Hand-over note after the visit to the growers' cooperative

The cooperative has about sixty tomato nurseries. It wants a self-propelled greenhouse spraying robot to lend to its members, so that nobody stands in the row while crop protection is sprayed. We would build 40 a year.

The robot must follow the concrete paths by itself, take orders by radio, and spray one side or both.
- Clear width between rows is 800 mm, doors are 2.4 m high, and it must turn round on a header path 2.2 m wide.
- Paths slope up to 7%. Between houses it should do 1 m/s.
- Payload is 200 L. Foliage stands from 0.6 to 2.4 m, and the undersides of leaves must be wetted too.
- At least 5 L/min at 20 bar, adjustable from 15 to 25 bar. Whatever holds pressure must be good for 30 bar.
- Wettable powders must not settle.
- It works for an hour away from the mains. Vents are open during spraying.
- Air up to 40 °C and saturated, drift on everything, hosed down daily.

It must stop for a person ahead, whichever way it travels, with a stop button in reach at both ends. If it dies in the row, two people must be able to push it out. Empty mass should be 180 kg. On the trailer four hand-tightened straps hold it, 300 N each.

The cooperative repairs its own machines and has scrapped pumps for want of parts. It wants drawings of every special part in the pump, and seals and bearings in standard sizes.

Price aim: 22,000 euros each, and no more than 25,000 euros for all tooling.

As any builder of horticultural machines, we have our own fabrication, machining and assembly. Regular suppliers cover foundry work, forgings, plastics, composites, rubber, springs, coatings, hydraulics and electronics.

The designer's answer:

**Getting round in 2.2 metres**

The liquid rules the layout: 200 kg on a machine that should weigh 180. I put the tank between the axles, so that the handling changes little as it empties. The axles are 630 mm apart, and the tank's centre lies 30 mm from their middle. It is 596 mm across and 835 high, and 200 L stands about 740 mm deep in it. Pump and mast go to one end, and the other end leads along the row.

A steered axle is my first thought. At 40° of lock and this wheelbase, the outer corner sweeps a circle of about 2.7 m, too much for the header path. Skid steering turns about the middle of the base, and the farthest corner, that of the near contact edge, is 996 mm away: a circle of 1.99 m. It also needs no steering joints in the wet.

The price is torque. With 400 kg on four wheels, each carries 981 N on average. On a track of 420 mm, 0.83 of the friction has to come from the drive: 0.83 × 981 × 2 × 0.15 m = 245 N m a side per unit of friction, or 147 on a floor of 0.6. Straight up 7%, slope (275 N) and rolling at 0.09 (353 N) ask 47 N m a side.

Each side gets one 1 kW brushless motor, a 30:1 gearbox and two chains, 15:25, one to each axle. That gives 100 N m rated, 300 peak and 1.26 m/s. Four wheel motors would need four brakes and four driver channels. At full peak the gearbox gives 180 N m against 200 allowed for short times. If one chain took it all, it would pull 180 / 0.0305 m = 5.9 kN, against a standard breaking load of 17.8. The near wheels carry more than the average, some 1,250 N each by my estimate. In a turn that bends their axles by 115 N m at the outer bearing (53 from weight, 62 from scrub), which is 75 MPa in 25 mm of C45. That leaves out the drive's torque and the notch of the sharp shoulder there: fatigue of axles and chains must be worked out before release.

The pump set overhangs the near axle, so hard braking or driving can lift the far wheels, by my estimate from 42 N m at each gearbox when empty. The driver therefore holds both sides to 35 N m when they push together. That is 58 at the wheels, still above the 47. If it pitches all the same, two rollers 24 mm over the floor land first.

**What drives the pump**

Three 15 mm plungers with 12 mm stroke give 6.4 mL a turn, or 10.7 L/min at 1,690 rpm. At 25 bar that is 0.45 kW in the liquid and about 0.55 kW at the shaft. An hour of it from lead batteries, half discharged, needs another 1,100 Wh, about 24 kg. A 1.1 kW petrol engine weighs about 9 kg, so the mass target speaks for the engine. Noise and exhaust stay open: the vents must be open, carbon monoxide and noise must be measured in a house, and the cooperative must say whether it takes an engine indoors. A 23:49 gear pair brings 3,600 rpm down, because the plungers must have time to fill.

A bought pump would be cheaper to start with, but the cooperative wants one it can rebuild. So I draw our own round 6204 bearings, standard seals and bought ceramic plungers. At 40 a year the tooling limit rules out a die-cast crankcase: it is milled from aluminium, and the valve block from brass bar. The tooling money goes to the tank, rotomoulded in HDPE, its vacuum-formed lid, the wax tool of the brass manifold, and a small mould for the nozzle hoods, of which we need 400 a year.

The set stands on rubber mounts on an aluminium tray under the deck, which keeps it low and leaves the deck to tank and mast. Four rods hang the tray, and two outriggers from the base steady it sideways.

**Reaching the undersides**

A fan would carry droplets into the leaves, but the engine has only some 0.5 kW left for it. I charge the droplets instead: each nozzle has a ring at 4 kV, fed by a small transformer in its hood. Ten nozzles sit on two stainless risers, 350 mm apart in height from 645 to 2,045 mm. A telescopic mast isn't needed: with the top nozzles turned fully up, the machine is 2.16 m high. Each nozzle swings through 135° and is held by friction, so the grower aims it by hand. A solenoid valve shuts off each side.

The tips take 6 L/min at 20 bar. The surplus, about 3.7 of the 9.7 that the pump should deliver, drives a venturi on the tank's floor that moves some 18 L/min.

**Frame, wiring and access**

The deck is slotted aluminium profile, sawn and screwed. A welded frame would need a jig, and every clip and foot a drilled hole. The base is folded and welded steel, because it carries axles and gearboxes; its side walls are screwed on, so that axles and chains can go in from the side. Tray, covers, base lid and bumper are aluminium for the mass.

Two 12 V, 50 Ah batteries lie low, in a room of their own behind a sealed partition. They need 9.2 cm² each of inlet and outlet to EN 62485; each row of louvres has about 10. The switchgear's room has gaskets, glands, one breathing membrane and three 3 mm drains in the floor. Magnetic tape on the floor guides the robot, since a sensor under the base ignores leaves and drift.

Every hose ends in union nuts and comes off alone. Suction and return hoses are clipped up under the frame, clear of the tyres. The base is built first, then the deck with its pump tray is set on it. The wheels follow, because they cover some of the screws between the two. Tank, mast and hoses come last. In service the batteries slide out at the far end, and six doors open to chains, switchgear and battery strap.

**Where it stands against the brief**

- Width: met, 700 mm over the strap hooks. That leaves 50 a side, so tracking must be tested.
- Door and turning: met, 2.16 m and 1.99 m.
- Guidance, radio and sides: one side or both is met, by a valve for each. Following the tape and the radio's range among wet leaves are to be tested, and the controller's software has yet to be shown.
- Slope and speed: met, 58 N m a side within the driver's limit against 47, and 1.26 m/s.
- Payload: met at 200 L. Brim-full the tank holds 222 L, and only a mark on the gauge limits filling.
- Empty mass: missed. My sum is about 203 kg against 180. I know no cheap way to lose 23 kg: can the cooperative accept 203?
- Flow and adjustment: to be tested. By rating the tips pass 6 L/min at 20 bar and the regulator covers 5 to 30 bar, but our own pump must first show that it fills at 40 °C.
- 30 bar: to be tested. Cocks, solenoid valves and pressure hoses are rated 40 or more, the regulator 30, and a riser's wall sees 3 × 5.5 / 2.5 = 6.6 MPa. Tips, stems and the pump's check valves are plastic and the least certain.
- Foliage height, undersides, settling: to be tested.
- An hour's work: to be tested. Rolling at 0.5 m/s (177 W), losses and controls come to about 300 W, and 600 usable Wh would last two hours. The engine burns about 0.4 L of petrol in an hour at 0.55 kW, and its tank measures some 3 L outside.
- Heat and hosing: to be tested. The louvres open downward, but they are openings. In the heat the pump's suction has little in hand and relies on a soft hose; a rigid pipe must not replace it.
- Stopping for a person: to be tested. The brakes give 667 N, or 1.7 m/s². Each end has a contact edge that gives 40 mm after it switches, enough from about 0.36 m/s on the level and 0.28 down a 7% slope if the brakes act at once, so the ultrasonic sensors must slow the robot first. With the near end leading, the controller holds the robot to 0.2 m/s: down that slope braking then takes 20 mm, and the other 20 leave the brakes 0.1 s to act. The near edge stands on the tray's front, above the sensors there.
- Stop buttons: met, one on the far side of the tank's cage and two towards the near end, though the low one is 150 mm behind the deck's edge and 210 behind the front of the contact edge.
- Pushing out: a knob on each side frees the brake. Empty it rolls at about 180 N, full at 353 and up a 7% slope at 628, plus the gearboxes' drag. On the level that is to be tested. Full and up the slope it is missed: at least 314 N each is more than two people can keep up. There they must first drain the tank into canisters: will the cooperative take that? If not, the machine needs a point for a winch, which isn't in the model yet.
- Straps: to be tested. With the strap in the middle of its hook the 10 mm rod sees 83 MPa in the worst direction; slid to one side, up to 105. A rod of 8 mm would see 206 there, which is about where the steel yields.
- Pump repair: missed for the valve cartridges, which are bought, so for those the cooperative still depends on a supplier. Met for the parts that we make, which are all drawn, and for seals and bearings. The ceramic plungers are bought to our own drawing, so that others can make them: alumina, ground to 15 mm by 53, with a 5.1 mm bore and a cone at each end.
- Price and tooling: not costed. Stock profile and the milled crankcase serve them; our own pump works against the price. Both sums are due before release.

One more trade-off: a tank 200 mm higher would hold 276 L to the brim, but its filler cap would be 1.52 m up, and filling would want a hose or a step. Falls and splashed chemicals rule out the step, so the cap is at 1.32 m. At 200 L the liquid then stands about 50 mm deep in the filler's basket: the filling hose must end above the neck, or it can suck chemicals back into the water main.

**Valve cartridges still to draw**

The model that follows has each cartridge only as one bought solid. Lift, spring and seat must be worked out, so that the pump fills at 1,690 rpm and 40 °C and the valve holds 30 bar; then seat, disc, spring and cage can be drawn. That drawing holds up the release, and so do the fatigue sums, the costing and the cooperative's answers on the mass, the engine and draining the tank.

design.py (build123d, millimetres) builds the pieces and their assembly, and ends with product, the parts list, where each made piece names the folder of its shop programs. Its other words: bodies: what moves as one, the first standing still; joins: how the copies of a body hold; joints: a tree, each at 0 in the pose drawn; stops: copies that meet at the end of a range; loops: pins that close a linkage; couples: gears, screws, belts and cables; rolls: how it runs on the floor; cables: drawn only; order: each copy with the way it comes from, and how far; show: about six seconds of the product at work; along: threaded on before the wire is fixed; carries: the load of its use; yearly: how many are made in a year; spec: the ratings, loads, sizes and flows of such a product; drives: what moves each axis; tools: tool points with their payload; unit: two parts of one bought reducer or screw. Part 1 of 6:

FILE: design.py
"""Self-propelled greenhouse sprayer: skid-steered base, tank filled to 200 L, engine-driven triplex pump, ten electrostatic nozzles."""

from math import acos, asin, atan2, cos, degrees, pi, radians, sin, tan

from build123d import *


RIGHT, LEFT, AWAY, NEAR, UP, DOWN = (1, 0, 0), (-1, 0, 0), (0, 1, 0), (0, -1, 0), (0, 0, 1), (0, 0, -1)
CUT, BOTH = Mode.SUBTRACT, (-1, 1)
G14, G38, G12 = 13.16, 16.66, 20.96  # G1/4, G3/8 and G1/2 pipe threads, ISO 228
SQUEEZED, FOAM_T, FOAM_FITTED = 0.8, 3, 2  # what is left of a flat gasket's thickness; gaskets, pads and seals are drawn free
PITCH = {3: 0.5, 4: 0.7, 5: 0.8, 6: 1, 8: 1.25, 10: 1.5, 12: 1.5, 16: 1, G14: 1.337, G38: 1.337, G12: 1.814}
CORE = {3: 2.5, 4: 3.3, 5: 4.2, 6: 5, 8: 6.8, 10: 8.5, 12: 10.5, 16: 15, G14: 11.8, G38: 15.25}
CLEAR = {3: 3.4, 4: 4.5, 5: 5.5, 6: 6.6, 8: 9, 10: 11}
CLINCH = {3: (4.2, 6.3, 1.5), 4: (5.4, 7.9, 2), 5: (6.4, 8.7, 2), 6: (8.7, 11, 4)}  # self-clinching nuts: hole, body and height
EDGE_BREAK = 0.3  # chamfer on the cut edges that a hand meets, where the piece isn't tumbled

# Deck
DECK_W, DECK_L, DECK_Z, DECK_T = 600, 1300, 450, 2
PROFILE, SLOT_W, SLOT_LIP, SLOT_ROOM, SLOT_FLOOR = 45, 10, 4.5, 21, 9
PROFILE_VOID, PROFILE_VOID_AT = 7, 17
FRAME_Z = DECK_Z - DECK_T - PROFILE
RAIL_X, RAIL_Z = (DECK_W - PROFILE) / 2, FRAME_Z + PROFILE / 2
MEMBER_L = DECK_W - 2 * PROFILE
MEMBER_Y = (22.5, 365, 502.5, 760, 1020, 1277.5)
DECK_SCREWS = [(x, y) for y in (MEMBER_Y[0], MEMBER_Y[-1]) for x in (-RAIL_X, -236, 0, 236, RAIL_X)] + [(s * x, y) for x, y in ((133, MEMBER_Y[1]), (RAIL_X, MEMBER_Y[1]), (RAIL_X, 660)) for s in BOTH]
HATCH_X, HATCH_Y = (-155, 107), (210, 320)
HOOK_Y, HOOK_W, HOOK_D, HOOK_REACH, HOOK_RISE, HOOK_ANGLE, HOOK_BEND = (105, 940), 100, 10, 45, 35, 65, 15
HOOK_PLATE, HOOK_SCREWS = (130, 30, 4), 22
HARNESS_AT, STOP_LEADS_AT, STATION_LEAD_AT = (-80, 430), (80, 430), (-137, 1170)  # grommets in the deck
GROMMET_HOLE, GLAND_HOLE, POWER_GLAND_HOLE = 20, 12.3, 16.3
COCK_AT, COCK_TURN = (177, 290), 10
EARTH_X = 40  # the second earth screw, behind the second cross member
CLIP_W, CLIP_WALL, CLIP_TAB, CLIP_REACH = 15, 2.5, 2, 21.5  # DIN 3016-1 cushioned clips hold the hoses up under the frame, clear of the tyres
SUCTION_CLIP_AT, RETURN_CLIP_Y = (218, MEMBER_Y[2]), (330, 535, 740)

# Tray
TRAY_W, TRAY_Y, TRAY_Z, TRAY_T = 476, (5, 400), 108, 6
TRAY_ROD_D, TRAY_ROD_L, TRAY_ROD_THREAD = 10, 293.4, 12
TRAY_ROD_FLATS = (8, TRAY_ROD_L - 24, TRAY_ROD_L - 12)  # across, from, to
TRAY_RODS = [(s * 227, y) for y in MEMBER_Y[:2] for s in BOTH]
MOUNTS, MOUNT_H = [(-108, 112), (-24, 112), (-108, 375), (150, 375)], 18
BED_T = 4
BED_Z = TRAY_Z + MOUNT_H + BED_T
NEAR_SONAR_X, NEAR_SONAR_Y, NEAR_SONAR_DROP, SONAR_HOLE = 130, 100, 22, 18.3  # obstacle sensors under the tray, at the height of a foot
BRACKET, BRACKET_SCREWS = (64, 24, 37), [(s * 23, -14) for s in BOTH]
SONAR_LEAD_D, SONAR_LEAD_AT = 4, (17, 312)  # where each lead is tied to an outrigger, from its middle

# Drive base
BASE_Y, BASE_L, BASE_W, BASE_T, BASE_Z, BASE_BEND = 890, 820, 320, 3, 70, 3
PAN_LIP, TOP_FLANGE, TOP_BOLT_X, END_FLANGE = 25, 41, 184, 36
BASE_LID_T, BASE_LID_LIP = 1.5, 7.5
BASE_TOP = FRAME_Z - BASE_LID_T
INNER_X, INNER_T, INNER_TOP, INNER_FLANGE, INNER_WINDOW = 90, 4, 215, 28, (170, 245, 105, 185)
WHEEL_D, WHEEL_W, TRACK, WHEELBASE = 300, 80, 420, 630
AXLE_Z, AXLE_D, AXLE_X, AXLE_THREAD = WHEEL_D / 2, 25, (62, 244), 19
UNIT_HOLES, UNIT_FLANGE, UNIT_DEPTH, UNIT_RECESS = 75, 8, 26, 2.05  # UFL005 flange bearing unit
AXLE_MIDDLE_D, AXLE_FLOAT = 30, 0.5  # the wheel's screw clamps hub and outer bearing on the outer shoulder; the inner one floats
AXLE_SHOULDERS = (INNER_X - UNIT_RECESS + AXLE_FLOAT, BASE_W / 2 + UNIT_RECESS)
AXLE_KEYS = ((125, 28, AXLE_MIDDLE_D), (215, 40, AXLE_D))  # middle, length and seat of the DIN 6885 8 x 7 keys
CHAIN_P, CHAIN_X, DRIVE_TEETH, AXLE_TEETH, TOOTH_W, CHAIN_PLATE = 12.7, (113, 137), 15, 25, 7.2, 5.9  # ISO 606 08B
TENSION_Y, TENSION_Z, TENSION_TRAVEL = 135, 113, 36  # a roller lifts each chain's lower span, and takes up 20 mm of its length
TENSION_SLEEVE, TENSION_BORE, TENSION_ROLLER, SLOT_COVER = (20, BASE_W / 2 - BASE_T - INNER_X - INNER_T), 20.2, (32, 62), (26, 86, 1.5)
GEARBOX_BOLTS, GEARBOX_PILOT, GEARBOX_SHAFT, MOTOR_AT, MOTOR_RATIO = 40, 50, 25, (49, 12), 30
RELEASE_Z, RELEASE_HOLE = 343, 10  # the rod of each brake's hand release passes the side wall
WALL_SCREW_HOLE = 7
WALL_SCREWS = [(y, BASE_Z + 16) for y in (-350, -105, 105, 350)] + [(s * (BASE_L / 2 - 23), z) for s in BOTH for z in (140, 360)]
WINDOW_W, HAND_HOLE, COVER_W, COVER_Z, COVER_T, COVER_R = 260, (-75, 75, 95, 195), 296, (77, 401), 2, 5
COVER_SCREWS = [(s * 139, z) for s in BOTH for z in (100, 240, 380)] + [(0, 85)]
COVER_Y = BASE_L / 2 + FOAM_FITTED
DOORS, DOOR_OPENING, DOOR = [(0, 160), (-260, 342), (260, 342)], (170, 66), (200, 96)  # to chains, switchgear and battery strap
DOOR_SCREWS = [(y, s * 41) for y in (-92, 0, 92) for s in BOTH]
MOTOR_OPENING, MEMBRANE_T = (190, 110), 1.5
SHELF_W, SHELF_Y, SHELF_T, SHELF_HOLES = 290, (60, 400), 3, [(70, 92), (36, 92)]
SHELF_Z = INNER_TOP + SHELF_T
SHELF_SCREWS, FLUSH_HEAD = [(s * 108, y) for s in BOTH for y in (75, 385)], 8.96  # ISO 10642 M4 on the battery shelf
BATTERY, BATTERY_X, BATTERY_Y = (123, 223, 170), 61.5, 236
BATTERY_STEP, BATTERY_POST, LUG_T = (40, 18), (18, 6), 2  # the posts stand in a recess, with lug, bolt and boot under the battery's top
STRAP_W, STRAP_T, STRAP_SCREW_X, STRAP_PAD, STRAP_GAP = 60, 1.5, 137, 6, 4
BATTERY_STOP, BATTERY_STOP_SCREWS, BATTERY_STOP_PLAY = (180, 28, 20, 2), [(s * 70, 17) for s in BOTH], 2
# What stands on the driver shelf: its middle and its screw holes
DRIVER_AT, DRIVER_HOLES = (-15, 185), [(sx * 62, sy * 68) for sx in BOTH for sy in BOTH]
FUSE_AT, FUSE_HOLES = (-130, 310), [(0, s * 36) for s in BOTH]
CONTACTOR_AT, CONTACTOR_HOLES = (-45, 310), [(s * 34, 0) for s in BOTH]
TERMINALS_AT, TERMINAL_HOLES = (85, 255), [(0, s * 86) for s in BOTH]
# The batteries have a room of their own, shut off from all switchgear by their shelf and a partition. It is aired through the far cover:
# 12 cells at 0.5 A need 0.33 m3/h, or 9.2 cm2 each of inlet and outlet (EN 62485), and each row of louvres has 10 cm2
PARTITION_Y, PARTITION_T, PARTITION_FOOT, PARTITION_PLAY = 63, 2, 22, 3
PARTITION_GLANDS = {"plus": (135, 376), "minus": (-135, 376), "station": (-135, 330)}
EDGE_SEAL, SEAM = (6, 1.5, 0.5), 0.5  # the seal's grip on the sheet, its wall and its squeeze; a seam that takes sealant
LOUVRE, LOUVRES = (76, 14, 8), [(84 * k, z) for z in (230, 385) for k in (-1, 0, 1)]
VENT_AT, SONAR_X, SONAR_Z, EDGE_GLAND_AT = (-108, 378), 55, 160, (0, 120)
NEAR_GLANDS = {"harness": (80, 350), "panel stop": (-96, 350), "mast stop": (-68, 350), "earth": (-EARTH_X, 350), "engine": (100, 250), "left sonar": (60, 250), "right sonar": (-60, 250)}
# A contact edge across the far end, which leads along the row
BUMPER_Y, BUMPER_T, BUMPER_H, BUMPER_STRIP, BUMPER_SCREW_Y = (1215, 1370), 4, 40, 28, (1230, 1275)
EDGE, EDGE_SCREWS = (34, 60), [(280 * k, -22) for k in (-1, 0, 1)]
# A second one across the near end stands on the tray's front, above the sensors there
NEAR_EDGE_Z, NEAR_EDGE_LEG, NEAR_EDGE_FLANGE, NEAR_EDGE_SCREWS = 22, (170, 40), 15, [(x, 26) for x in (-150, 0, 150)]
NEAR_EDGE_GLAND_AT, EDGE_LEAD_CLIPS = (-20, 250), [(20, y) for y in (60, 225)]
GUIDE_Y, GUIDE_HOLES, GUIDE_LEAD_Y = 372, 70, 300
# Two outriggers reach under the tray: they steady it, and their rollers land if the robot pitches by 4.5 degrees
OUTRIGGER_X, OUTRIGGER_Y, OUTRIGGER_W, OUTRIGGER_H = 123, (256, 660), 48, 36
OUTRIGGER_SCREW_Y, ROLLER_AT, ROLLER_D, TRAY_SPACER_Y, TRAY_SPACER_D = (505, 615, 645), (276, 44), 40, 340, 25

# Tank and cage
TANK_Y, TANK_D, TANK_H, TANK_WALL, TANK_EDGE, TANK_MOUTH = 860, 596, 835, 5, 16, 500
SUMP_AT, SUMP, SUMP_EDGE = (218, -5), (68, 136, 20), 10  # hangs through the deck
TANK_PORTS, PORT_D, BULKHEAD_L = [(218, -37, -SUMP[2]), (225, 100, 0), (218, 27, -SUMP[2])], 27, 62  # outlet, return and drain
LID_D, LID_H, LID_T, FILLER_D, LID_SCREW_R, FILLER_SCREW_R = 614, 33, 4, 180, 268, 104
INSERT_D, INSERT_THREAD, LEVEL_AT, LEVEL_THREAD, LEVEL_HOLE = 7, 10, (0, -200), 42, 43  # threaded inserts under the lid, and the level gauge in it
LID_GASKET, LID_GAP, LID_SCREW_COUNT, FILLER_SCREW_COUNT = (504, 560, 6), 4, 24, 8  # the lid is screwed down on its inserts, which leave the foam 4 mm
NECK_FLANGE_D, LEVEL_GASKET = 2 * FILLER_SCREW_R + 20, (LEVEL_THREAD, 58, 2)
AGITATOR_JET, AGITATOR_TURN = 3, 150  # the surplus drives a venturi that sweeps round the tank's floor
BAND_W, BAND_T, HOOP_D, HOOP_Z = 30, 3, 606, (540, 760, 982)  # hoops and lid take a tank that comes out 1% large
UPRIGHT_R, UPRIGHT_FOOT, UPRIGHT_BOLT, UPRIGHT_ANGLES = HOOP_D / 2 + BAND_T, 36, 23, (45, 135, 225, 315)
# Control station on the far side of the cage: stop button, key switch and charging socket, from the top down
STATION, STATION_Z, STATION_LID, STATION_WALL = (80, 65, 170), 790, 15, 3
STATION_PARTS, STATION_SCREWS, STATION_HOLE = (135, 85, 35), [(sx * 22, z) for sx in BOTH for z in (25, 145)], 22.3  # IEC 60947-5-1 22 mm holes

# Mast
POST, POST_WALL, POST_Y, SLEEVE_D = 30, 2, 415, 14
FOOT_W, FOOT_Y, FOOT_T, FOOT_BOLT_X = 110, (347, 520), 8, 40
GUSSET = (34, 120, 4)
CHANNEL_Z, CHANNEL_L, CHANNEL_H, CHANNEL_DEPTH, CHANNEL_T = (776, 1451), 276, 50, 18, 3
UPPER_BOX_Z, POST_CAP_T = 1479, 5
POST_Z = (DECK_Z + FOOT_T, UPPER_BOX_Z - POST_CAP_T)
CLAMP_L, CLAMP_W, CLAMP_HALF, CLAMP_HOLES, CLAMP_PLATE = 42, 30, 16.5, 13, 3  # DIN 3015-1, group 2
RISER_X, RISER_D, RISER_WALL, RISER_Z = 115, 16, 2.5, (580, 2065)
RISER_Y = POST_Y - POST / 2 + CLAMP_PLATE + CLAMP_HALF
LEVELS = [645 + 350 * k for k in range(5)]
DUCT_X, DUCT_W, DUCT_Z, DUCT_PITCH = -52, 45, (626, 2072), 22.5
ARM_L, ARM_Z, VALVE_PLATE_T, VALVE_SCREWS = 50, 736, 3, 28
VALVE_Y = POST_Y + POST / 2 + ARM_L + VALVE_PLATE_T + 17
VALVES_AT = ((100, 765), (5, 772))
STOP_BOX_AT, STOP_BOX, STOP_BOX_SCREWS = (55, 1462), (56, 56, 52), [(s * 16, -7) for s in BOTH]  # its knob stands over the upper channel, between the risers
STOP_PLATE_Y, STOP_PLATE = 408, (65, 24, 3)
TIE_Z, VALVE_PLUG_AT = (690, 994), (186, 556)
UPPER_BOX, UPPER_BOX_Y, UPPER_SCREWS = (190, 60, 140), 488, [(s * 18, 527) for s in BOTH]
CONTROLLER, CONTROLLER_HOLES = (150, 100), [(sx * 70, sy * 45) for sx in BOTH for sy in BOTH]

# Nozzle, sized from the riser's middle and from the swivel
SWIVEL_OUT, SWIVEL_D, EYE_W, SWING = 43, 12, 20, 135
SWIVEL_END_D, SWIVEL_STEP = 11, 4.7  # the outer O-ring is a size smaller, and passes the water passage without touching it
COLLAR_D, COLLAR_BACK, SEAL_AT = 26, 13, (-6.3, 7.3)
STOP_PIN_R, STOP_PIN_D, STOP_PIN_L, STOP_PIN_SEAT = 9.5, 4, 12, 6.5
THRUST_T, SPRING_FITTED = 1, 1  # 370 N from the disc spring, and 1.3 N m of friction against 0.15 N m of weight
SPINDLE_END = SWIVEL_OUT + EYE_W / 2 + THRUST_T + SPRING_FITTED
NECK_D, NECK_L, STEM_D, STEM_BORE, STEM_L = 30, 55, 18, 9, 109
HOOD_D, HOOD_H, HOOD_WALL, COIL_H, LEAD_R = 54, 45, 2.5, 24, 20  # below the transformer the hood is a hollow skirt that stays dry
RING_R, RING_WIRE, RING_DROP, RING_LEG, INSULATOR = 25, 5, 128, 58, (8, 36)
COIL_SEAT, TIP_SOCKET, TIP_GASKET = NECK_L + HOOD_WALL + COIL_H, 13.9, (9, 15, 3)
TIP_SEAT = STEM_L + SQUEEZED * TIP_GASKET[2] - TIP_SOCKET

# Control box
BOX_W, BOX_L, BOX_Y, BOX_FRONT, BOX_SLOPE, BOX_T, BOX_LIP = 146, 190, 150, 88, 9, 1.5, 18
BOX_FEET, BOX_SIDE_SCREWS = [(s * 55, y) for s in BOTH for y in (20, 179)], [(y, 11) for y in (35, 155)]
PANEL, PANEL_Z, PANEL_SCREWS = (114, 66), 46, [(s * 43, 27) for s in BOTH]
BUTTONS, LAMPS, LAMP_D = [(-22.5, 37, 12), (22.5, 37, 16)], [(s * 22.5, 58) for s in BOTH], 5
PULSER, PULSER_Y, PULSER_HOLES, STANDOFF_H = (100, 90), 110, [(sx * 45, sy * 40) for sx in BOTH for sy in BOTH], 10
BOX_GLANDS = [(-40, 60), (-16, 60), (30, 60)]

# Pump, sized from the middle of its crank
PUMP_AT, BORE_PITCH, THROW, ROD_L = (105, 323, 200), 35, 6, 62
BORES = [k * BORE_PITCH for k in (-1, 0, 1)]
THROW_ANGLES = (0, 120, 240)
CASE_W, CASE_H, CASE_Y, ROOM_W, ROOM_H, ROOM_Y, ROOM_R = 134, 74, (-107, 40), 102, 62, -40, 10.5
CASE_FINS = [-96 + 9 * k for k in range(6)]
BEARING_6204, BEARING_RELIEF, END_FLOAT = (20, 47, 14), (38, 2), 0.3
DOWEL_D, DOWEL_L, DOWEL_SEAT, CASE_DOWELS = 4, 12, 7, [(0, s * 30.5) for s in BOTH]
DOWEL_SLIP, DOWEL_SLOT_L = DOWEL_D + 0.02, 5  # in the gear plate each pair of dowels has one hole, and one slot that points at it
SIGHT_AT, DRAIN_AT = (0, -12), (30, -27)
SIDE_SCREWS = [(sy * 22, sz * 22) for sy in BOTH for sz in BOTH]
REAR_SCREWS = [(sx * 59, sz * 27) for sx in BOTH for sz in BOTH]
BLOCK_SCREWS = [(s * BORE_PITCH / 2, z) for s in BOTH for z in (10, -18)]
SPACERS, BREATHER_Y, PLATE_T, GASKET_T = [(s * BORE_PITCH / 2, -58) for s in BOTH], 10, 6, 0.5
PIN_D, ROD_T, WEB_D, ROD_SCREWS, ROD_FLANGE, CAP_FLANGE = 24, 12, 38, 17, 12, 12
ROD_DOWEL, ROD_DOWEL_SEAT = (4.3, 6, 8), 4.5  # a hollow dowel round each screw locates the cap
GUIDE_D, CROSSHEAD_L, WRIST_AT, WRIST_D, PLUNGER_D, PLUNGER_L = 24, 30, 18, 8, 15, 53
CROSSHEAD_VENTS, VENT_D = [(sx * 2.5, sy * 9) for sx in BOTH for sy in BOTH], 3
BLOCK_L, BLOCK_W, BLOCK_Z, PAD_L, PAD_W, STUD_Z = 71, 114, (-45, 20), 16, 24, 26
HEAD_Y = PUMP_AT[1] + CASE_Y[0] - BLOCK_L
VALVE_D, VALVE_L, INLET_Y, INLET_SEAT, INLET_Z, OUTLET_SEAT, GALLERY_D, PORT = 15, 13, 29, -22, -32, 7, 9, 8
INLET_GALLERY_D, INLET_GALLERY_L, INLET_PORT = 14, 98, 10  # the suction side is wider than the delivery side, so that the plungers fill
PORT_THREAD, CAP_THREAD, STUD_THREAD, NIPPLE_THREAD = 10, 9, 13, 10
PACKING_DEPTH, PACKING_L, GREASE_Y, RETAINER_FLANGE = 17, 7, 66, (31, 3)
OIL_SEAL_D, OIL_SEAL_AT = 28, 12  # the oil seal lies between the retainer and a shoulder
SEAL_RELIEF, MOUTH_LEAD_IN, LEAD_IN_ANGLE = 0.7, 0.5, 30  # ahead of each seal's seat the bore is wider than its lip, so the lip passes grease or weep hole untouched and enters by a cone
PLUNGER_CHAMFER = (0.55, 1.2)
LANTERN_D, LANTERN_AT, LANTERN_HOLE, WEEP_D = 20, 7.5, 4, 5  # what passes the packing drains here, and drips from the crankcase
MANIFOLD_L, MANIFOLD_D, MANIFOLD_Y, BOSS_D, BOSS_Y, LUG_W = 126, 26, -20, 30, -35, 18
MODULE, PINION_TEETH, GEAR_TEETH, GEAR_W, GEAR_BACKLASH = 2, 23, 49, 16, 0.12  # 1690 rpm at the crank, so that the cylinders fill: 9.7 L/min, of which the tips take 6 and the agitator the rest
GEAR_CENTRES = MODULE * (PINION_TEETH + GEAR_TEETH) / 2
GEAR_X, GEAR_SEAT, ENGINE_SHAFT, CRANK_THREAD, KEYWAY = -99, 17, 15, 12, (5, 2.3)  # DIN 6885: width, and depth in the hub
GEAR_CASE_L, GEAR_CASE_R, GEAR_CASE_WALL, GEAR_CASE_EAR = 40, (68, 50), 10, (-111, -45.5)
GEAR_CASE_SCREWS = [(63 * cos(radians(a)), 63 * sin(radians(a))) for a in (-90, -30, 30, 90)] + [(45 * cos(radians(a)) - GEAR_CENTRES, 45 * sin(radians(a))) for a in (110, 180, 265)]
GEAR_CASE_DOWELS = [(63, 0), (45 * cos(radians(145)) - GEAR_CENTRES, 45 * sin(radians(145)))]
DOWEL_PAIRS = [(hole, slot, degrees(atan2(hole[1] - slot[1], hole[0] - slot[0]))) for hole, slot in (CASE_DOWELS, GEAR_CASE_DOWELS)]
GEAR_DRAIN_AT = (14, -53)
ENGINE_PILOT, ENGINE_FLANGE = 40, [(sy * 21, sz * 21) for sy in BOTH for sz in BOTH]
ENGINE_AT = (PUMP_AT[0] - CASE_W / 2 - PLATE_T - GEAR_CASE_L, PUMP_AT[1] - GEAR_CENTRES, PUMP_AT[2])
ENGINE_FEET = [(x, y) for x in (-88, -34) for y in (-75, 70)]


# ---------------------------------------------------------------- features

def facing(at, out):
    """A place whose z axis points along out."""
    return Plane(at, x_dir=AWAY if abs(out[0]) > 0.9 else RIGHT, z_dir=out).location


def ring_of(radius, count, start=0):
    return [(radius * cos(radians(start + 360 * k / count)), radius * sin(radians(start + 360 * k / count))) for k in range(count)]


def outline(corners, plane=Plane.XY):
    """A sketch through corners (u, v) or (u, v, fillet radius)."""
    with BuildSketch(plane) as sketch:
        Polygon(*[c[:2] for c in corners], align=None)
        for u, v, radius in (c for c in corners if len(c) > 2 and c[2]):
            fillet(sketch.vertices().sort_by_distance((u, v, 0))[0], radius)
    return sketch.sketch


def oblong(u0, u1, v0, v1, radius=0):
    return [(u0, v0, radius), (u1, v0, radius), (u1, v1, radius), (u0, v1, radius)]


def prism(axis, start, end, corners, mode=Mode.ADD):
    """Extrudes an outline along x (corners in y, z), y (in x, z) or z (in x, y)."""
    plane, way = {"x": (Plane.YZ.offset(start), RIGHT), "y": (Plane.XZ.offset(-start), AWAY), "z": (Plane.XY.offset(start), UP)}[axis]
    extrude(outline(corners, plane), end - start, dir=way, mode=mode)


def block(x0, x1, y0, y1, z0, z1, mode=Mode.ADD):
    prism("z", z0, z1, oblong(x0, x1, y0, y1), mode)


def turned(profile, at=(0, 0, 0), along=UP, mode=Mode.ADD):
    """Revolves a profile of (radius, height) corners."""
    place = Plane(facing(at, along))
    revolve(outline(profile, Plane(at, x_dir=place.x_dir, z_dir=-place.y_dir)), Axis(at, along), mode=mode)


def bosses(points, along, d, length, mode=Mode.ADD):
    with Locations(*[facing(p, along) for p in points]):
        Cylinder(d / 2, length, align=(Align.CENTER, Align.CENTER, Align.MIN), mode=mode)


def holes(points, along, d, depth):
    bosses(points, along, d, depth, CUT)


def drilled(points, along, d, depth):
    """Blind holes that end in a 140 degree drill point."""
    for p in points:
        turned([(0, 0), (d / 2, 0), (d / 2, depth), (0, depth + d / 2 * tan(radians(20)))], p, along, CUT)


def tapped(points, along, d, depth):
    """Blind threads, drilled three pitches deeper."""
    drilled(points, along, CORE[d], depth + 3 * PITCH[d])
    holes(points, along, d, depth)


def lead_in(points, along, d, wider):
    """A cone that narrows to the diameter d."""
    for p in points:
        turned([(0, 0), (d / 2 + wider, 0), (d / 2, cone_length(wider)), (0, cone_length(wider))], p, along, CUT)


def cone_length(wider):
    return wider / tan(radians(LEAD_IN_ANGLE))


def hexagon(flats, z0, z1, at=(0, 0, 0), along=UP, mode=Mode.ADD):
    with BuildSketch(Plane(facing(at, along)).offset(z0)) as sketch:
        RegularPolygon(flats / 2, 6, major_radius=False)
    extrude(sketch.sketch, z1 - z0, mode=mode)


def slots(plane, middles, length, width, depth, angle=0, mode=CUT):
    with BuildSketch(plane) as sketch:
        with Locations(*middles):
            SlotOverall(length, width, rotation=angle)
    extrude(sketch.sketch, depth, mode=mode)


def folded(line, t, radius):
    """Section of a sheet bent at right angles: line is one face, and the metal lies to its left."""
    ways = [Vector(b[0] - a[0], b[1] - a[1]).normalized() for a, b in zip(line, line[1:])]
    face, back = [], []
    for k, (u, v) in enumerate(line):
        a, b = ways[max(k - 1, 0)], ways[min(k, len(ways) - 1)]
        turn = round(a.cross(b).Z)
        shift = (a + b if turn else a) * t
        face.append((u, v, {1: radius + t, -1: radius, 0: 0}[turn]))
        back.append((u - shift.Y, v + shift.X, {1: radius, -1: radius + t, 0: 0}[turn]))
    return face + back[::-1]


def swept(path, d, bore=0):
    with BuildSketch(Plane(path @ 0, z_dir=path % 0)) as section:
        Circle(d / 2)
        if bore:
            Circle(bore / 2, mode=CUT)
    sweep(section.sketch, path)


def flat(points, z=0):
    return [(x, y, z) for x, y in points]


def upright(points, y=0):
    return [(x, y, z) for x, z in points]


def sideways(points, x=0):
    return [(x, y, z) for y, z in points]


# ---------------------------------------------------------------- standard parts

SCREW_HEADS = {
    "ISO4762": {4: (7, 4), 5: (8.5, 5), 6: (10, 6), 8: (13, 8)},
    "ISO7380": {3: (5.7, 1.65), 4: (7.6, 2.2), 5: (9.5, 2.75), 6: (10.5, 3.3), 8: (14, 4.4), 10: (17.5, 5.5)},
    "ISO4017": {5: (8, 3.5), 6: (10, 4), 8: (13, 5.3)},
}


def make_screw(standard, d, length):
    across, high = SCREW_HEADS[standard][d]
    shank = [(0, -length), (d / 2 - 0.6, -length), (d / 2, 0.6 - length), (d / 2, 0)]
    with BuildPart() as screw:
        if standard == "ISO4017":
            turned(shank + [(0, 0)])
            hexagon(across, 0, high)
        elif standard == "ISO4762":
            turned(shank + [(across / 2, 0), (across / 2, 0.9 * high), (0.45 * across, high), (0, high)])
            hexagon(0.8 * d, 0.45 * high, high, mode=CUT)
        else:
            turned(shank + [(across / 2, 0), (across / 2, 0.15 * high), (0.45 * across, 0.42 * high), (0.35 * across, 0.75 * high), (0.21 * across, high), (0, high)])
            hexagon(0.55 * d, 0.3 * high, high, mode=CUT)
    return screw.part


def make_flush_screw(d, length):
    """ISO 10642; z = 0 is the top of its head."""
    with BuildPart() as screw:
        turned([(0, -length), (d / 2 - 0.4, -length), (d / 2, 0.4 - length), (d / 2, (d - FLUSH_HEAD) / 2), (FLUSH_HEAD / 2, 0), (0, 0)])
        hexagon(0.6 * d, -1.5, 0, mode=CUT)
    return screw.part


def make_stud(d, length, socket=False):
    """Threaded rod, or a set screw with its socket."""
    with BuildPart() as stud:
        turned([(0, -length), (d / 2 - 0.6, -length), (d / 2, 0.6 - length), (d / 2, 0), (0, 0)])
        if socket:
            hexagon(d / 2, -0.4 * length, 0, mode=CUT)
    return stud.part


def make_nut(d, flats, high):
    with BuildPart() as nut:
        hexagon(flats, 0, high)
        holes([(0, 0, 0)], UP, d, high)
    return nut.part


def make_lock_nut(d, flats, high, collar):
    """ISO 10511, with its nylon ring."""
    with BuildPart() as nut:
        hexagon(flats, 0, high)
        turned([(0, high), (0.47 * flats, high), (0.4 * flats, collar), (0, collar)])
        holes([(0, 0, 0)], UP, d, collar)
    return nut.part


def make_clinch_nut(d):
    shank, body, high = CLINCH[d]
    with BuildPart() as nut:
        turned([(d / 2, -0.9), (shank / 2, -0.9), (shank / 2, 0), (body / 2, 0), (body / 2, high), (d / 2, high)])
    return nut.part


def make_disc_spring():
    """DIN 2093 C 22.5, as fitted."""
    with BuildPart() as spring:
        turned([(5.6, SPRING_FITTED - 0.6), (11.25, 0), (11.25, 0.6), (5.6, SPRING_FITTED)])
    return spring.part


def make_dome_nut():
    with BuildPart() as nut:
        hexagon(13, 0, 6.4)
        turned([(0, 6.4), (6.15, 6.4), (6.15, 16, 6), (0, 16)])
        holes([(0, 0, 0)], UP, 8, 9.6)
    return nut.part


def make_ring(bore, outside, length):
    """Washer, bearing ring, seal or sleeve, standing on z = 0."""
    with BuildPart() as ring:
        turned(oblong(bore / 2, outside / 2, 0, length))
    return ring.part


def make_o_ring(bore, cord):
    with BuildPart() as ring:
        Torus((bore + cord) / 2, cord / 2)
    return ring.part


def make_dowel(d, length):
    with BuildPart() as dowel:
        turned([(0, 0), (0.4 * d, 0), (d / 2, 0.1 * d), (d / 2, length - 0.1 * d), (0.4 * d, length), (0, length)])
    return dowel.part


def make_key(width, high, length):
    """DIN 6885 A, lying along x on z = 0."""
    with BuildPart() as key:
        slots(Plane.XY, [(0, 0)], length, width, high, mode=Mode.ADD)
    return key.part


def make_slot_nut(d):
    """For a 10 mm slot that runs along x; z = 0 is the face of the profile."""
    lip, side = -SLOT_LIP, [(4.8, -1.5), (4.8, -SLOT_LIP), (9.7, -SLOT_LIP), (9.7, -8.5), (7.5, -10.5)]
    with BuildPart() as nut:
        prism("x", -10, 10, side + [(-y, z) for y, z in side[::-1]])
        holes([(0, 0, 0)], DOWN, d, 6 - lip)
    return nut.part


def make_grommet(panel, hole=GROMMET_HOLE, bore=13):
    r = hole / 2
    with BuildPart() as grommet:
        turned([(bore / 2, 2.5), (r + 2.5, 2.5, 1.5), (r + 2.5, 0), (r, 0), (r, -panel), (r + 1.5, -panel), (r, -panel - 2.5), (bore / 2, -panel - 2.5)])
    return grommet.part


def make_gland(d=12):
    flats, cap, high, bore = {12: (15, 16.7, 22, 6.6), 16: (19, 21.2, 25, 10)}[d]
    r = d / 2
    with BuildPart() as gland:
        turned([(0, -8), (r, -8), (r, 3.5), (r - 0.4, 3.5), (r - 0.4, 5.5), (cap / 2, 5.5), (cap / 2, high - 6), (r - 0.2, high), (0, high)])
        hexagon(flats, 0, 3.5)
        holes([(0, 0, -8)], UP, bore, high + 8)
    return gland.part


# ---------------------------------------------------------------- deck

def profile_corners():
    """45 x 45 profile with four 10 mm slots."""
    h, w, room = PROFILE / 2, SLOT_W / 2, SLOT_ROOM / 2
    slot = [(h, w, 0.8), (h - SLOT_LIP, w), (h - SLOT_LIP, room), (SLOT_FLOOR + 4.5, room), (SLOT_FLOOR, room - 4.5)]
    side = [(c[0], -c[1], *c[2:]) for c in slot] + slot[::-1] + [(h, h, 3)]
    return [(c[0] * a - c[1] * b, c[0] * b + c[1] * a, *c[2:]) for a, b in ((1, 0), (0, 1), (-1, 0), (0, -1)) for c in side]


PROFILE_VOIDS = [(su * PROFILE_VOID_AT, sv * PROFILE_VOID_AT) for su in BOTH for sv in BOTH]
FRAME_THREAD, FRAME_SCREW_SEAT = 28, 18


def make_deck_rail():
    with BuildPart() as rail:
        prism("y", 0, DECK_L, profile_corners())
        holes([(0, 0, 0)], AWAY, CORE[10], DECK_L)
        holes(upright(PROFILE_VOIDS), AWAY, PROFILE_VOID, DECK_L)
        holes([(-PROFILE / 2, y, 0) for y in MEMBER_Y], RIGHT, CLEAR[10], PROFILE)
        holes([(SLOT_FLOOR, y, 0) for y in MEMBER_Y], RIGHT, FRAME_SCREW_SEAT, PROFILE)
    return rail.part


def make_cross_member():
    half = MEMBER_L / 2
    with BuildPart() as member:
        prism("x", -half, half, profile_corners())
        holes([(-half, 0, 0)], RIGHT, CORE[10], MEMBER_L)
        holes(sideways(PROFILE_VOIDS, -half), RIGHT, PROFILE_VOID, MEMBER_L)
        for s in BOTH:
            holes([(s * half, 0, 0)], (-s, 0, 0), 10, FRAME_THREAD)
    return member.part


FOOT_BOLTS = [(s * FOOT_BOLT_X, y) for s in BOTH for y in MEMBER_Y[1:3]]
DECK_GROMMETS = [HARNESS_AT, STOP_LEADS_AT, STATION_LEAD_AT]
CAGE_BOLTS = [(x, TANK_Y + y) for x, y in ring_of(UPRIGHT_R + UPRIGHT_BOLT, 4, UPRIGHT_ANGLES[0])]


def make_deck_plate():
    with BuildPart() as plate:
        prism("z", 0, DECK_T, oblong(-DECK_W / 2, DECK_W / 2, 0, DECK_L, 2))
        prism("z", 0, DECK_T, oblong(*HATCH_X, *HATCH_Y, 5), CUT)  # hatch over the fuel cap
        holes(flat(DECK_SCREWS), UP, CLEAR[5], DECK_T)
        holes(flat(FOOT_BOLTS + CAGE_BOLTS), UP, CLEAR[8], DECK_T)
        holes([(x, BOX_Y + y, 0) for x, y in BOX_FEET], UP, CLEAR[4], DECK_T)
        prism("z", 0, DECK_T, [(x, TANK_Y + y, r) for x, y, r in sump_corners(-6)], CUT)
        holes([(x, TANK_Y + y, 0) for x, y, z in TANK_PORTS if z == 0], UP, 52, DECK_T)
        holes(flat(DECK_GROMMETS), UP, GROMMET_HOLE, DECK_T)
        holes(flat([COCK_AT]), UP, 14, DECK_T)
    return plate.part


def make_hose_clip(d):
    """Its screw is at the origin, under a face at z = 0; the hose runs along y on its left, a little squeezed."""
    r = d / 2 + CLIP_WALL
    with BuildPart() as clip:
        bosses([(-CLIP_REACH, -CLIP_W / 2, -r)], AWAY, 2 * r, CLIP_W)
        block(-CLIP_REACH, 0, -CLIP_W / 2, CLIP_W / 2, -CLIP_TAB, 0)
        bosses([(0, 0, 0)], DOWN, CLIP_W, CLIP_TAB)
        holes([(-CLIP_REACH, -CLIP_W / 2, -r)], AWAY, d - 0.4, CLIP_W)
        holes([(0, 0, 0)], DOWN, CLEAR[5], CLIP_TAB)
    return clip.part


def hook_path():
    knee = HOOK_REACH - HOOK_RISE / tan(radians(HOOK_ANGLE))
    leg = [(0, 0), (knee, 0), (HOOK_REACH, HOOK_RISE)]
    with BuildLine() as path:
        FilletPolyline(*[(x, -HOOK_W / 2, z) for x, z in leg], *[(x, HOOK_W / 2, z) for x, z in leg[::-1]], radius=HOOK_BEND)
    return path.wire()


def make_hook():
    with BuildPart() as hook:
        swept(hook_path(), HOOK_D)
    return hook.part


def make_hook_plate():
    length, high, t = HOOK_PLATE
    with BuildPart() as plate:
        prism("x", 0, t, oblong(-length / 2, length / 2, -high / 2, high / 2, 5))
        holes([(0, s * HOOK_W / 2, 0) for s in BOTH], RIGHT, HOOK_D + 0.2, t)
        holes([(0, s * HOOK_SCREWS, 0) for s in BOTH], RIGHT, CLEAR[8], t)
    return plate.part


# ---------------------------------------------------------------- tray

TRAY_SPACERS, TRAY_SPACER_L = [(s * OUTRIGGER_X, TRAY_SPACER_Y) for s in BOTH], TRAY_Z - TRAY_T - BASE_Z
BRACKET_BOLTS = [(s * NEAR_SONAR_X + x, NEAR_SONAR_Y + y) for s in BOTH for x, y in BRACKET_SCREWS]


def make_tray():
    with BuildPart() as tray:
        prism("z", -TRAY_T, 0, oblong(-TRAY_W / 2, TRAY_W / 2, *TRAY_Y, 3))
        holes(flat(TRAY_RODS + MOUNTS), DOWN, CLEAR[6], TRAY_T)
        holes(flat(TRAY_SPACERS), DOWN, 6, TRAY_T)
        holes(flat(BRACKET_BOLTS + NEAR_EDGE_SCREWS), DOWN, 5, TRAY_T)
    return tray.part


def make_sensor_bracket():
    """z = 0 bears on the tray, and the sensor on y = 0."""
    w, reach, high = BRACKET
    with BuildPart() as bracket:
        prism("x", -w / 2, w / 2, folded([(COVER_T, -high), (COVER_T, 0), (-reach, 0)], COVER_T, COVER_T))
        holes(flat(BRACKET_SCREWS), DOWN, CLEAR[5], COVER_T)
        holes([(0, 0, -NEAR_SONAR_DROP)], AWAY, SONAR_HOLE, COVER_T)
    return bracket.part


def make_lead_tie():
    """Round an outrigger, whose back is z = 0, and the sensor's lead that lies on it."""
    w, x, d = OUTRIGGER_W / 2, SONAR_LEAD_AT[0], SONAR_LEAD_D
    loop = lambda t: [(-w - t, -OUTRIGGER_H - t, t), (w + t, -OUTRIGGER_H - t, t), (w + t, d + t, d + t), (x - d, d + t), (-w - t, t, d + t)]
    with BuildPart() as tie:
        prism("y", -2, 2, loop(1.2))
        block(-w - 6, -w, -3, 3, -20, -13)
        prism("y", -3, 3, loop(0), CUT)
    return tie.part


def make_tray_spacer():
    return make_ring(CLEAR[6], TRAY_SPACER_D, TRAY_SPACER_L)


def tray_rod_profile():
    r, top = TRAY_ROD_D / 2, TRAY_ROD_L
    return [(0, 0), (r, 0), (r, top), (3.2, top), (3.2, top + 2), (4, top + 2), (4, top + 12), (3, top + 13), (0, top + 13)]


def make_tray_rod():
    with BuildPart() as rod:
        turned(tray_rod_profile())
        tapped([(0, 0, 0)], UP, 6, TRAY_ROD_THREAD)
        across, low, high = TRAY_ROD_FLATS
        for s in BOTH:  # spanner flats
            block(-TRAY_ROD_D, TRAY_ROD_D, *sorted((s * across / 2, s * TRAY_ROD_D)), low, high, CUT)
    return rod.part


def make_corner_guard():
    """Slips over a corner of the tray, whose edges run along +x and +y."""
    with BuildPart() as guard:
        prism("z", -TRAY_T - 1.5, 1.5, [(-2, -2, 4), (54, -2), (54, 4), (4, 4, 1), (4, 30), (-2, 30)])
        prism("z", -TRAY_T - 0.1, 0.1, oblong(-0.1, 60, -0.1, 60, 2), CUT)
    return guard.part


def make_mount():
    with BuildPart() as mount:
        ribs = [c for z in (1.5, 7.5, 13.5) for c in ((10.5, z), (13, z + 0.5), (13, z + 2.5), (10.5, z + 3))]
        turned([(0, 0), (10.5, 0), *ribs, (10.5, MOUNT_H), (3, MOUNT_H), (3, MOUNT_H + 12), (0, MOUNT_H + 12)])
        holes([(0, 0, 0)], UP, 6, 8)
    return mount.part


ENGINE_BOLTS = [(ENGINE_AT[0] + x, ENGINE_AT[1] + y) for x, y in ENGINE_FEET]
SPACER_BOLTS = [(PUMP_AT[0] + x, PUMP_AT[1] + y) for x, y in SPACERS]
SPACER_L = PUMP_AT[2] - CASE_H / 2 - BED_Z


def make_engine_bed():
    with BuildPart() as bed:
        prism("z", -BED_T, 0, [(-136, 97, 8), (-9, 97, 8), (-9, 250, 15), (168, 250, 8), (168, 392, 8), (-136, 392, 8)])
        holes(flat(MOUNTS + ENGINE_BOLTS + SPACER_BOLTS), DOWN, CLEAR[6], BED_T)
    return bed.part


def make_pump_spacer():
    return make_ring(CLEAR[6], 18, SPACER_L)


# ---------------------------------------------------------------- drive base, with y = 0 at its middle

INSIDE_X = BASE_W / 2 - BASE_T
PAN_L = BASE_L - 2 * BASE_T
UNIT_BOLTS = [(a * WHEELBASE / 2 + s * UNIT_HOLES / 2, AXLE_Z) for a in BOTH for s in BOTH]
GEARBOX_SCREWS = [(sy * GEARBOX_BOLTS, AXLE_Z + sz * GEARBOX_BOLTS) for sy in BOTH for sz in BOTH]
TOP_BOLTS = [(TOP_BOLT_X, y - BASE_Y) for y in MEMBER_Y[2:]]
OUTRIGGER_SCREWS = [(s * OUTRIGGER_X, y) for s in BOTH for y in OUTRIGGER_SCREW_Y]
BUMPER_SCREWS = [(s * OUTRIGGER_X, y) for s in BOTH for y in BUMPER_SCREW_Y]
TENSION_SLOTS = [(s * TENSION_Y, TENSION_Z + TENSION_TRAVEL / 2) for s in BOTH]


def axle_holes(x, t):
    holes(sideways(UNIT_BOLTS, x), RIGHT, CLEAR[8], t)
    holes([(x, s * WHEELBASE / 2, AXLE_Z) for s in BOTH], RIGHT, AXLE_MIDDLE_D + 3, t)


def make_floor_pan():
    top = BASE_Z + PAN_LIP
    with BuildPart() as pan:
        prism("y", -PAN_L / 2, PAN_L / 2, folded([(-INSIDE_X, top), (-INSIDE_X, BASE_Z), (INSIDE_X, BASE_Z), (INSIDE_X, top)], BASE_T, BASE_BEND))
        holes(sideways([s for s in WALL_SCREWS if s[1] < top], -INSIDE_X), RIGHT, CLINCH[6][0], 2 * INSIDE_X)
        holes([(x, y - BASE_Y, BASE_Z) for x, y in OUTRIGGER_SCREWS + BUMPER_SCREWS], UP, CLINCH[6][0], BASE_T)
        holes([(sx * GUIDE_HOLES, sy * GUIDE_Y, BASE_Z) for sx in BOTH for sy in BOTH], UP, 4, BASE_T)
        holes([(0, s * GUIDE_LEAD_Y, BASE_Z) for s in BOTH], UP, GLAND_HOLE, BASE_T)
        holes([(x, 0, BASE_Z) for x in (-122, 0, 122)], UP, 3, BASE_T)  # condensate drains
    return pan.part


def make_inner_wall():
    y0, y1, z0, z1 = INNER_WINDOW
    with BuildPart() as wall:
        prism("y", -PAN_L / 2, PAN_L / 2, folded([(INNER_X + INNER_FLANGE, INNER_TOP), (INNER_X, INNER_TOP), (INNER_X, BASE_Z + BASE_T)], INNER_T, INNER_T))
        axle_holes(INNER_X, INNER_T)
        holes([(INNER_X, 0, AXLE_Z)], RIGHT, GEARBOX_PILOT + 0.4, INNER_T)
        block(INNER_X, INNER_X + INNER_FLANGE, -GEARBOX_SHAFT / 2 - 2, GEARBOX_SHAFT / 2 + 2, AXLE_Z, INNER_TOP, CUT)  # the output shaft drops in here
        holes(sideways(GEARBOX_SCREWS, INNER_X), RIGHT, CLEAR[8], INNER_T)
        slots(Plane.YZ.offset(INNER_X), TENSION_SLOTS, TENSION_TRAVEL + 20 + SLOT_W, SLOT_W, INNER_T, 90)  # guides a slot nut
        for s in BOTH:
            prism("x", INNER_X, INNER_X + INNER_T, oblong(*sorted((s * y0, s * y1)), z0, z1, 15), CUT)
        holes([(x, s * y, INNER_TOP) for x, y in SHELF_SCREWS if x > 0 for s in BOTH], DOWN, 4, INNER_T)
    return wall.part


def make_end_plate():
    end, flange_z, web = BASE_L / 2, BASE_Z + PAN_LIP + 4, INSIDE_X - BASE_T - BASE_BEND - 2
    with BuildPart() as plate:
        prism("z", flange_z, COVER_Z[1], folded([(INSIDE_X, end - END_FLANGE), (INSIDE_X, end), (-INSIDE_X, end), (-INSIDE_X, end - END_FLANGE)], BASE_T, BASE_BEND))
        block(-web, web, end - BASE_T, end, BASE_Z, flange_z)
        prism("y", end - BASE_T, end, oblong(-WINDOW_W / 2, WINDOW_W / 2, INNER_TOP, FRAME_Z + 20, 4), CUT)  # the batteries come out here
        prism("y", end - BASE_T, end, oblong(*HAND_HOLE, 10), CUT)  # to the inner bearing units
        holes(upright(COVER_SCREWS, end), NEAR, 4, BASE_T)
        holes(sideways([s for s in WALL_SCREWS if s[0] > 0 and s[1] > flange_z], -INSIDE_X), RIGHT, CLINCH[6][0], 2 * INSIDE_X)
    return plate.part


def door_opening(y=0, z=0):
    return oblong(y - DOOR_OPENING[0] / 2, y + DOOR_OPENING[0] / 2, z - DOOR_OPENING[1] / 2, z + DOOR_OPENING[1] / 2, 10)

def make_side_wall():
    with BuildPart() as wall:
        prism("y", -BASE_L / 2, BASE_L / 2, folded([(INSIDE_X + TOP_FLANGE, BASE_TOP), (INSIDE_X, BASE_TOP), (INSIDE_X, BASE_Z + 6)], BASE_T, BASE_BEND))
        axle_holes(INSIDE_X, BASE_T)
        for y, z in DOORS:
            prism("x", INSIDE_X, BASE_W / 2, door_opening(y, z), CUT)
            holes([(INSIDE_X, y + dy, z + dz) for dy, dz in DOOR_SCREWS], RIGHT, 4, BASE_T)
        holes(sideways(WALL_SCREWS, INSIDE_X), RIGHT, WALL_SCREW_HOLE, BASE_T)
        holes(flat(TOP_BOLTS, BASE_TOP), DOWN, CLEAR[8], BASE_T)
        slots(Plane.YZ.offset(INSIDE_X), TENSION_SLOTS, TENSION_TRAVEL + CLEAR[8], CLEAR[8], BASE_T, 90)
        holes([(INSIDE_X, MOTOR_AT[1], RELEASE_Z)], RIGHT, RELEASE_HOLE, BASE_T)
    return wall.part


def door_blank(t):
    prism("x", 0, t, oblong(-DOOR[0] / 2, DOOR[0] / 2, -DOOR[1] / 2, DOOR[1] / 2, 6))
    holes(sideways(DOOR_SCREWS), RIGHT, CLEAR[4], t)


def make_side_door():
    with BuildPart() as door:
        door_blank(COVER_T)
    return door.part


def make_door_gasket():
    with BuildPart() as gasket:
        door_blank(FOAM_T)
        prism("x", 0, FOAM_T, door_opening(), CUT)
    return gasket.part


def make_tension_sleeve():
    """Its bolt clamps it between inner wall and side wall."""
    return make_ring(CLEAR[8], *TENSION_SLEEVE)


def make_tension_roller():
    return make_ring(TENSION_BORE, *TENSION_ROLLER)


def make_slot_cover():
    """Washer of a tension bolt, long enough to keep the wall's slot shut."""
    w, length, t = SLOT_COVER
    with BuildPart() as cover:
        prism("z", 0, t, oblong(-w / 2, w / 2, -length / 2, length / 2, 5))
        holes([(0, 0, 0)], UP, 8.4, t)
    return cover.part


def make_outrigger():
    """z = 0 bears on the floor pan."""
    w = OUTRIGGER_W / 2
    with BuildPart() as arm:
        prism("y", *OUTRIGGER_Y, folded([(w, -OUTRIGGER_H), (w, 0), (-w, 0), (-w, -OUTRIGGER_H)], BASE_T, BASE_BEND))
        holes([(0, y, 0) for y in (*OUTRIGGER_SCREW_Y, TRAY_SPACER_Y)], DOWN, 7, BASE_T)
        holes([(-w, ROLLER_AT[0], ROLLER_AT[1] - BASE_Z)], RIGHT, 8.4, OUTRIGGER_W)
    return arm.part


def make_bumper():
    """Two arms under the floor pan, which is z = 0, and a strip behind the tyres that is folded down for the contact edge."""
    (start, end), w = BUMPER_Y, DECK_W / 2
    strip, inner, outer = end - BUMPER_STRIP, OUTRIGGER_X - OUTRIGGER_W / 2, OUTRIGGER_X + OUTRIGGER_W / 2
    with BuildPart() as bumper:
        prism("x", -w, w, folded([(end, -BUMPER_H), (end, 0), (strip, 0)], BUMPER_T, BUMPER_T))
        for s in BOTH:
            prism("z", -BUMPER_T, 0, [(s * inner, strip), (s * inner, start, 8), (s * outer, start, 8), (s * outer, strip)])
        holes(flat(BUMPER_SCREWS), DOWN, 7, BUMPER_T)
        holes(upright(EDGE_SCREWS, end), NEAR, CLEAR[5], BUMPER_T)
    return bumper.part


def make_contact_edge():
    """Hollow rubber nose on a rail, whose back is y = 0. A push opens its contact chain, and it gives 40 mm more."""
    (high, deep), w = EDGE, DECK_W / 2
    with BuildPart() as edge:
        prism("x", -w, w, [(0, -high / 2), (deep, -high / 2, 15), (deep, high / 2, 15), (0, high / 2)])
        prism("x", 3 - w, w - 3, [(12, 3 - high / 2), (deep - 3, 3 - high / 2, 12), (deep - 3, high / 2 - 3, 12), (12, high / 2 - 3)], CUT)
        holes([(x, 0, 0) for x, _ in EDGE_SCREWS], AWAY, 5, 12)
    return edge.part


def make_edge_bracket():
    """z = 0 bears on the tray, and the near contact edge on y = 0; beside its leg it clears the tray's corner guards and rods."""
    w, t, (half, reach) = DECK_W / 2, BUMPER_T, NEAR_EDGE_LEG
    with BuildPart() as bracket:
        prism("x", -w, w, folded([(NEAR_EDGE_FLANGE, BUMPER_H), (0, BUMPER_H), (0, 3 * t)], t, t))
        prism("x", -half, half, folded([(0, BUMPER_H / 2), (0, 0), (reach, 0)], t, t))
        holes([(x, 0, NEAR_EDGE_Z) for x, _ in EDGE_SCREWS], AWAY, CLEAR[5], t)
        holes(flat(NEAR_EDGE_SCREWS), UP, CLEAR[5], t)
    return bracket.part


def make_lead_clip():
    """Stuck on z = 0; the near edge's lead runs through it along y."""
    with BuildPart() as clip:
        prism("y", -5, 5, oblong(-8, 8, 0, 6, 2))
        holes([(0, -5, 3)], AWAY, SONAR_LEAD_D + 0.2, 10)
    return clip.part


def make_base_lid():
    """Its ends are folded down into the end plates' windows, and bear the covers' gaskets."""
    w, end, lip = INSIDE_X + TOP_FLANGE, BASE_L / 2, WINDOW_W / 2 - 1
    with BuildPart() as lid:
        prism("z", 0, BASE_LID_T, oblong(-w, w, -end, end, 4))
        for s in BOTH:
            block(-lip - 2, lip + 2, *sorted((s * (end - 5), s * end)), 0, BASE_LID_T, CUT)
        prism("x", -lip, lip, folded([(end, -BASE_LID_LIP), (end, BASE_LID_T), (-end, BASE_LID_T), (-end, -BASE_LID_LIP)], BASE_LID_T, BASE_LID_T))
        holes([(s * x, y, 0) for s in BOTH for x, y in TOP_BOLTS], UP, CLEAR[8], BASE_LID_T)
        u, v = [size / 2 for size in MOTOR_OPENING]
        prism("z", 0, BASE_LID_T, oblong(-u, u, -v, v, 10), CUT)  # a motor lifts into it to come off its gearbox
        holes([(STATION_LEAD_AT[0], STATION_LEAD_AT[1] - BASE_Y, 0)], UP, POWER_GLAND_HOLE, BASE_LID_T)
    return lid.part


def make_lid_membrane():
    """Shuts the lid's opening, and gives way to a lifted motor."""
    u, v = [size / 2 + 15 for size in MOTOR_OPENING]
    with BuildPart() as membrane:
        prism("z", 0, MEMBRANE_T, oblong(-u, u, -v, v, 15))
    return membrane.part


def cover_blank(t):
    prism("y", 0, t, oblong(-COVER_W / 2, COVER_W / 2, *COVER_Z, COVER_R))
    holes(upright(COVER_SCREWS), AWAY, CLEAR[4], t)


def make_near_cover():
    with BuildPart() as cover:
        cover_blank(COVER_T)
        holes(upright([*NEAR_GLANDS.values(), VENT_AT, NEAR_EDGE_GLAND_AT]), AWAY, GLAND_HOLE, COVER_T)
    return cover.part


def louvre(x, z, y):
    """A hood that stands on the plane at y and is open downward."""
    length, w, h = LOUVRE
    with BuildPart(mode=Mode.PRIVATE) as hood:
        prism("x", x - length / 2, x + length / 2, [(y, z - w / 2), (y + h, z - w / 2), (y, z + w / 2)])
        prism("z", z - w / 2, z + w / 2, [(x - length / 2, y), (x + length / 2, y), (x + length / 2 - h, y + h), (x - length / 2 + h, y + h)], Mode.INTERSECT)
    return hood.part


def make_far_cover():
    with BuildPart() as cover:
        cover_blank(COVER_T)
        holes(upright([(s * SONAR_X, SONAR_Z) for s in BOTH]), AWAY, SONAR_HOLE, COVER_T)
        holes(upright([EDGE_GLAND_AT]), AWAY, GLAND_HOLE, COVER_T)
        add([louvre(x, z, COVER_T) for x, z in LOUVRES])
        add([louvre(x, z, 0) for x, z in LOUVRES], mode=CUT)
    return cover.part


def make_cover_gasket():
    """Its bar lies on the window's sill, between the room above the shelf and the one below."""
    with BuildPart() as gasket:
        cover_blank(FOAM_T)
        prism("y", 0, FOAM_T, oblong(-WINDOW_W / 2, WINDOW_W / 2, SHELF_Z, BASE_TOP - BASE_LID_LIP, 5), CUT)
        prism("y", 0, FOAM_T, oblong(*HAND_HOLE, 10), CUT)
    return gasket.part


SHELF_GEAR_SCREWS = [(at[0] + x, at[1] + y) for at, some in ((DRIVER_AT, DRIVER_HOLES), (FUSE_AT, FUSE_HOLES), (CONTACTOR_AT, CONTACTOR_HOLES), (TERMINALS_AT, TERMINAL_HOLES)) for x, y in some]
STRAP_SCREWS = [(s * STRAP_SCREW_X, BATTERY_Y + dy) for s in BOTH for dy in (-15, 15)]
BATTERY_SCREWS = STRAP_SCREWS + [(x, BATTERY_Y + s * (BATTERY[1] / 2 + y)) for s in BOTH for x, y in BATTERY_STOP_SCREWS]


PARTITION_SCREWS, FLUSH_SCREWS = SHELF_SCREWS[::2], SHELF_SCREWS[1::2]


def shelf_blank(corners, nuts, d):
    prism("z", 0, SHELF_T, corners)
    holes(flat(SHELF_SCREWS), UP, CLEAR[4], SHELF_T)
    holes(flat(nuts), UP, CLINCH[d][0], SHELF_T)


def make_driver_shelf():
    with BuildPart() as shelf:
        shelf_blank(oblong(-SHELF_W / 2, SHELF_W / 2, *SHELF_Y, 5), SHELF_GEAR_SCREWS, 4)
        holes(flat(SHELF_HOLES), UP, GROMMET_HOLE, SHELF_T)
    return shelf.part


def make_battery_shelf():
    """Floor of the battery room, from wall to wall and over the window's sill; the batteries slide out over its countersunk screws."""
    end, side, tongue = BASE_L / 2, INSIDE_X - SEAM, WINDOW_W / 2 - 5
    flange, notch, inside = end - END_FLANGE - SEAM, side - BASE_T - CLINCH[6][2], end - BASE_T - SEAM
    half = [(side, SHELF_Y[0], 2), (side, flange, 2), (notch, flange), (notch, inside, 2), (tongue, inside), (tongue, end, 2)]
    with BuildPart() as shelf:
        shelf_blank(half + [(-c[0], *c[1:]) for c in half[::-1]], BATTERY_SCREWS, 5)
        for at in flat(FLUSH_SCREWS, SHELF_T):
            turned([(0, 0), (FLUSH_HEAD / 2, 0), (0, FLUSH_HEAD / 2)], at, DOWN, CUT)
    return shelf.part


PARTITION_X, PARTITION_TOP = INSIDE_X - PARTITION_PLAY, BASE_TOP - PARTITION_PLAY


def partition_outline(out):
    """The partition's sides and top, that far outside its edge."""
    x, top = PARTITION_X + out, PARTITION_TOP + out
    return [(-x, SHELF_Z), (x, SHELF_Z), (x, top), (-x, top)]


def make_partition():
    """Its foot lies under the shelf's two screws."""
    foot = PARTITION_X - EDGE_SEAL[0] - 2
    with BuildPart() as wall:
        prism("x", -foot, foot, folded([(PARTITION_Y, PARTITION_TOP), (PARTITION_Y, SHELF_Z), (PARTITION_Y + PARTITION_FOOT, SHELF_Z)], PARTITION_T, PARTITION_T))
        prism("y", PARTITION_Y, PARTITION_Y + PARTITION_T, oblong(-PARTITION_X, PARTITION_X, SHELF_Z + 3 * PARTITION_T, PARTITION_TOP))
        holes(flat(PARTITION_SCREWS, SHELF_Z), UP, CLEAR[4], PARTITION_T)
        holes(upright(PARTITION_GLANDS.values(), PARTITION_Y), AWAY, POWER_GLAND_HOLE, PARTITION_T)
    return wall.part


def make_partition_seal():
    """Grips the partition's edge, and is drawn free where it presses on side walls and lid."""
    grip, wall, squeeze = EDGE_SEAL
    near, far = PARTITION_Y - wall, PARTITION_Y + PARTITION_T + wall
    with BuildPart() as seal:
        prism("y", near, far, partition_outline(PARTITION_PLAY + squeeze))
        prism("y", near, far, partition_outline(-grip), CUT)
        prism("y", PARTITION_Y, PARTITION_Y + PARTITION_T, partition_outline(0), CUT)
    return seal.part
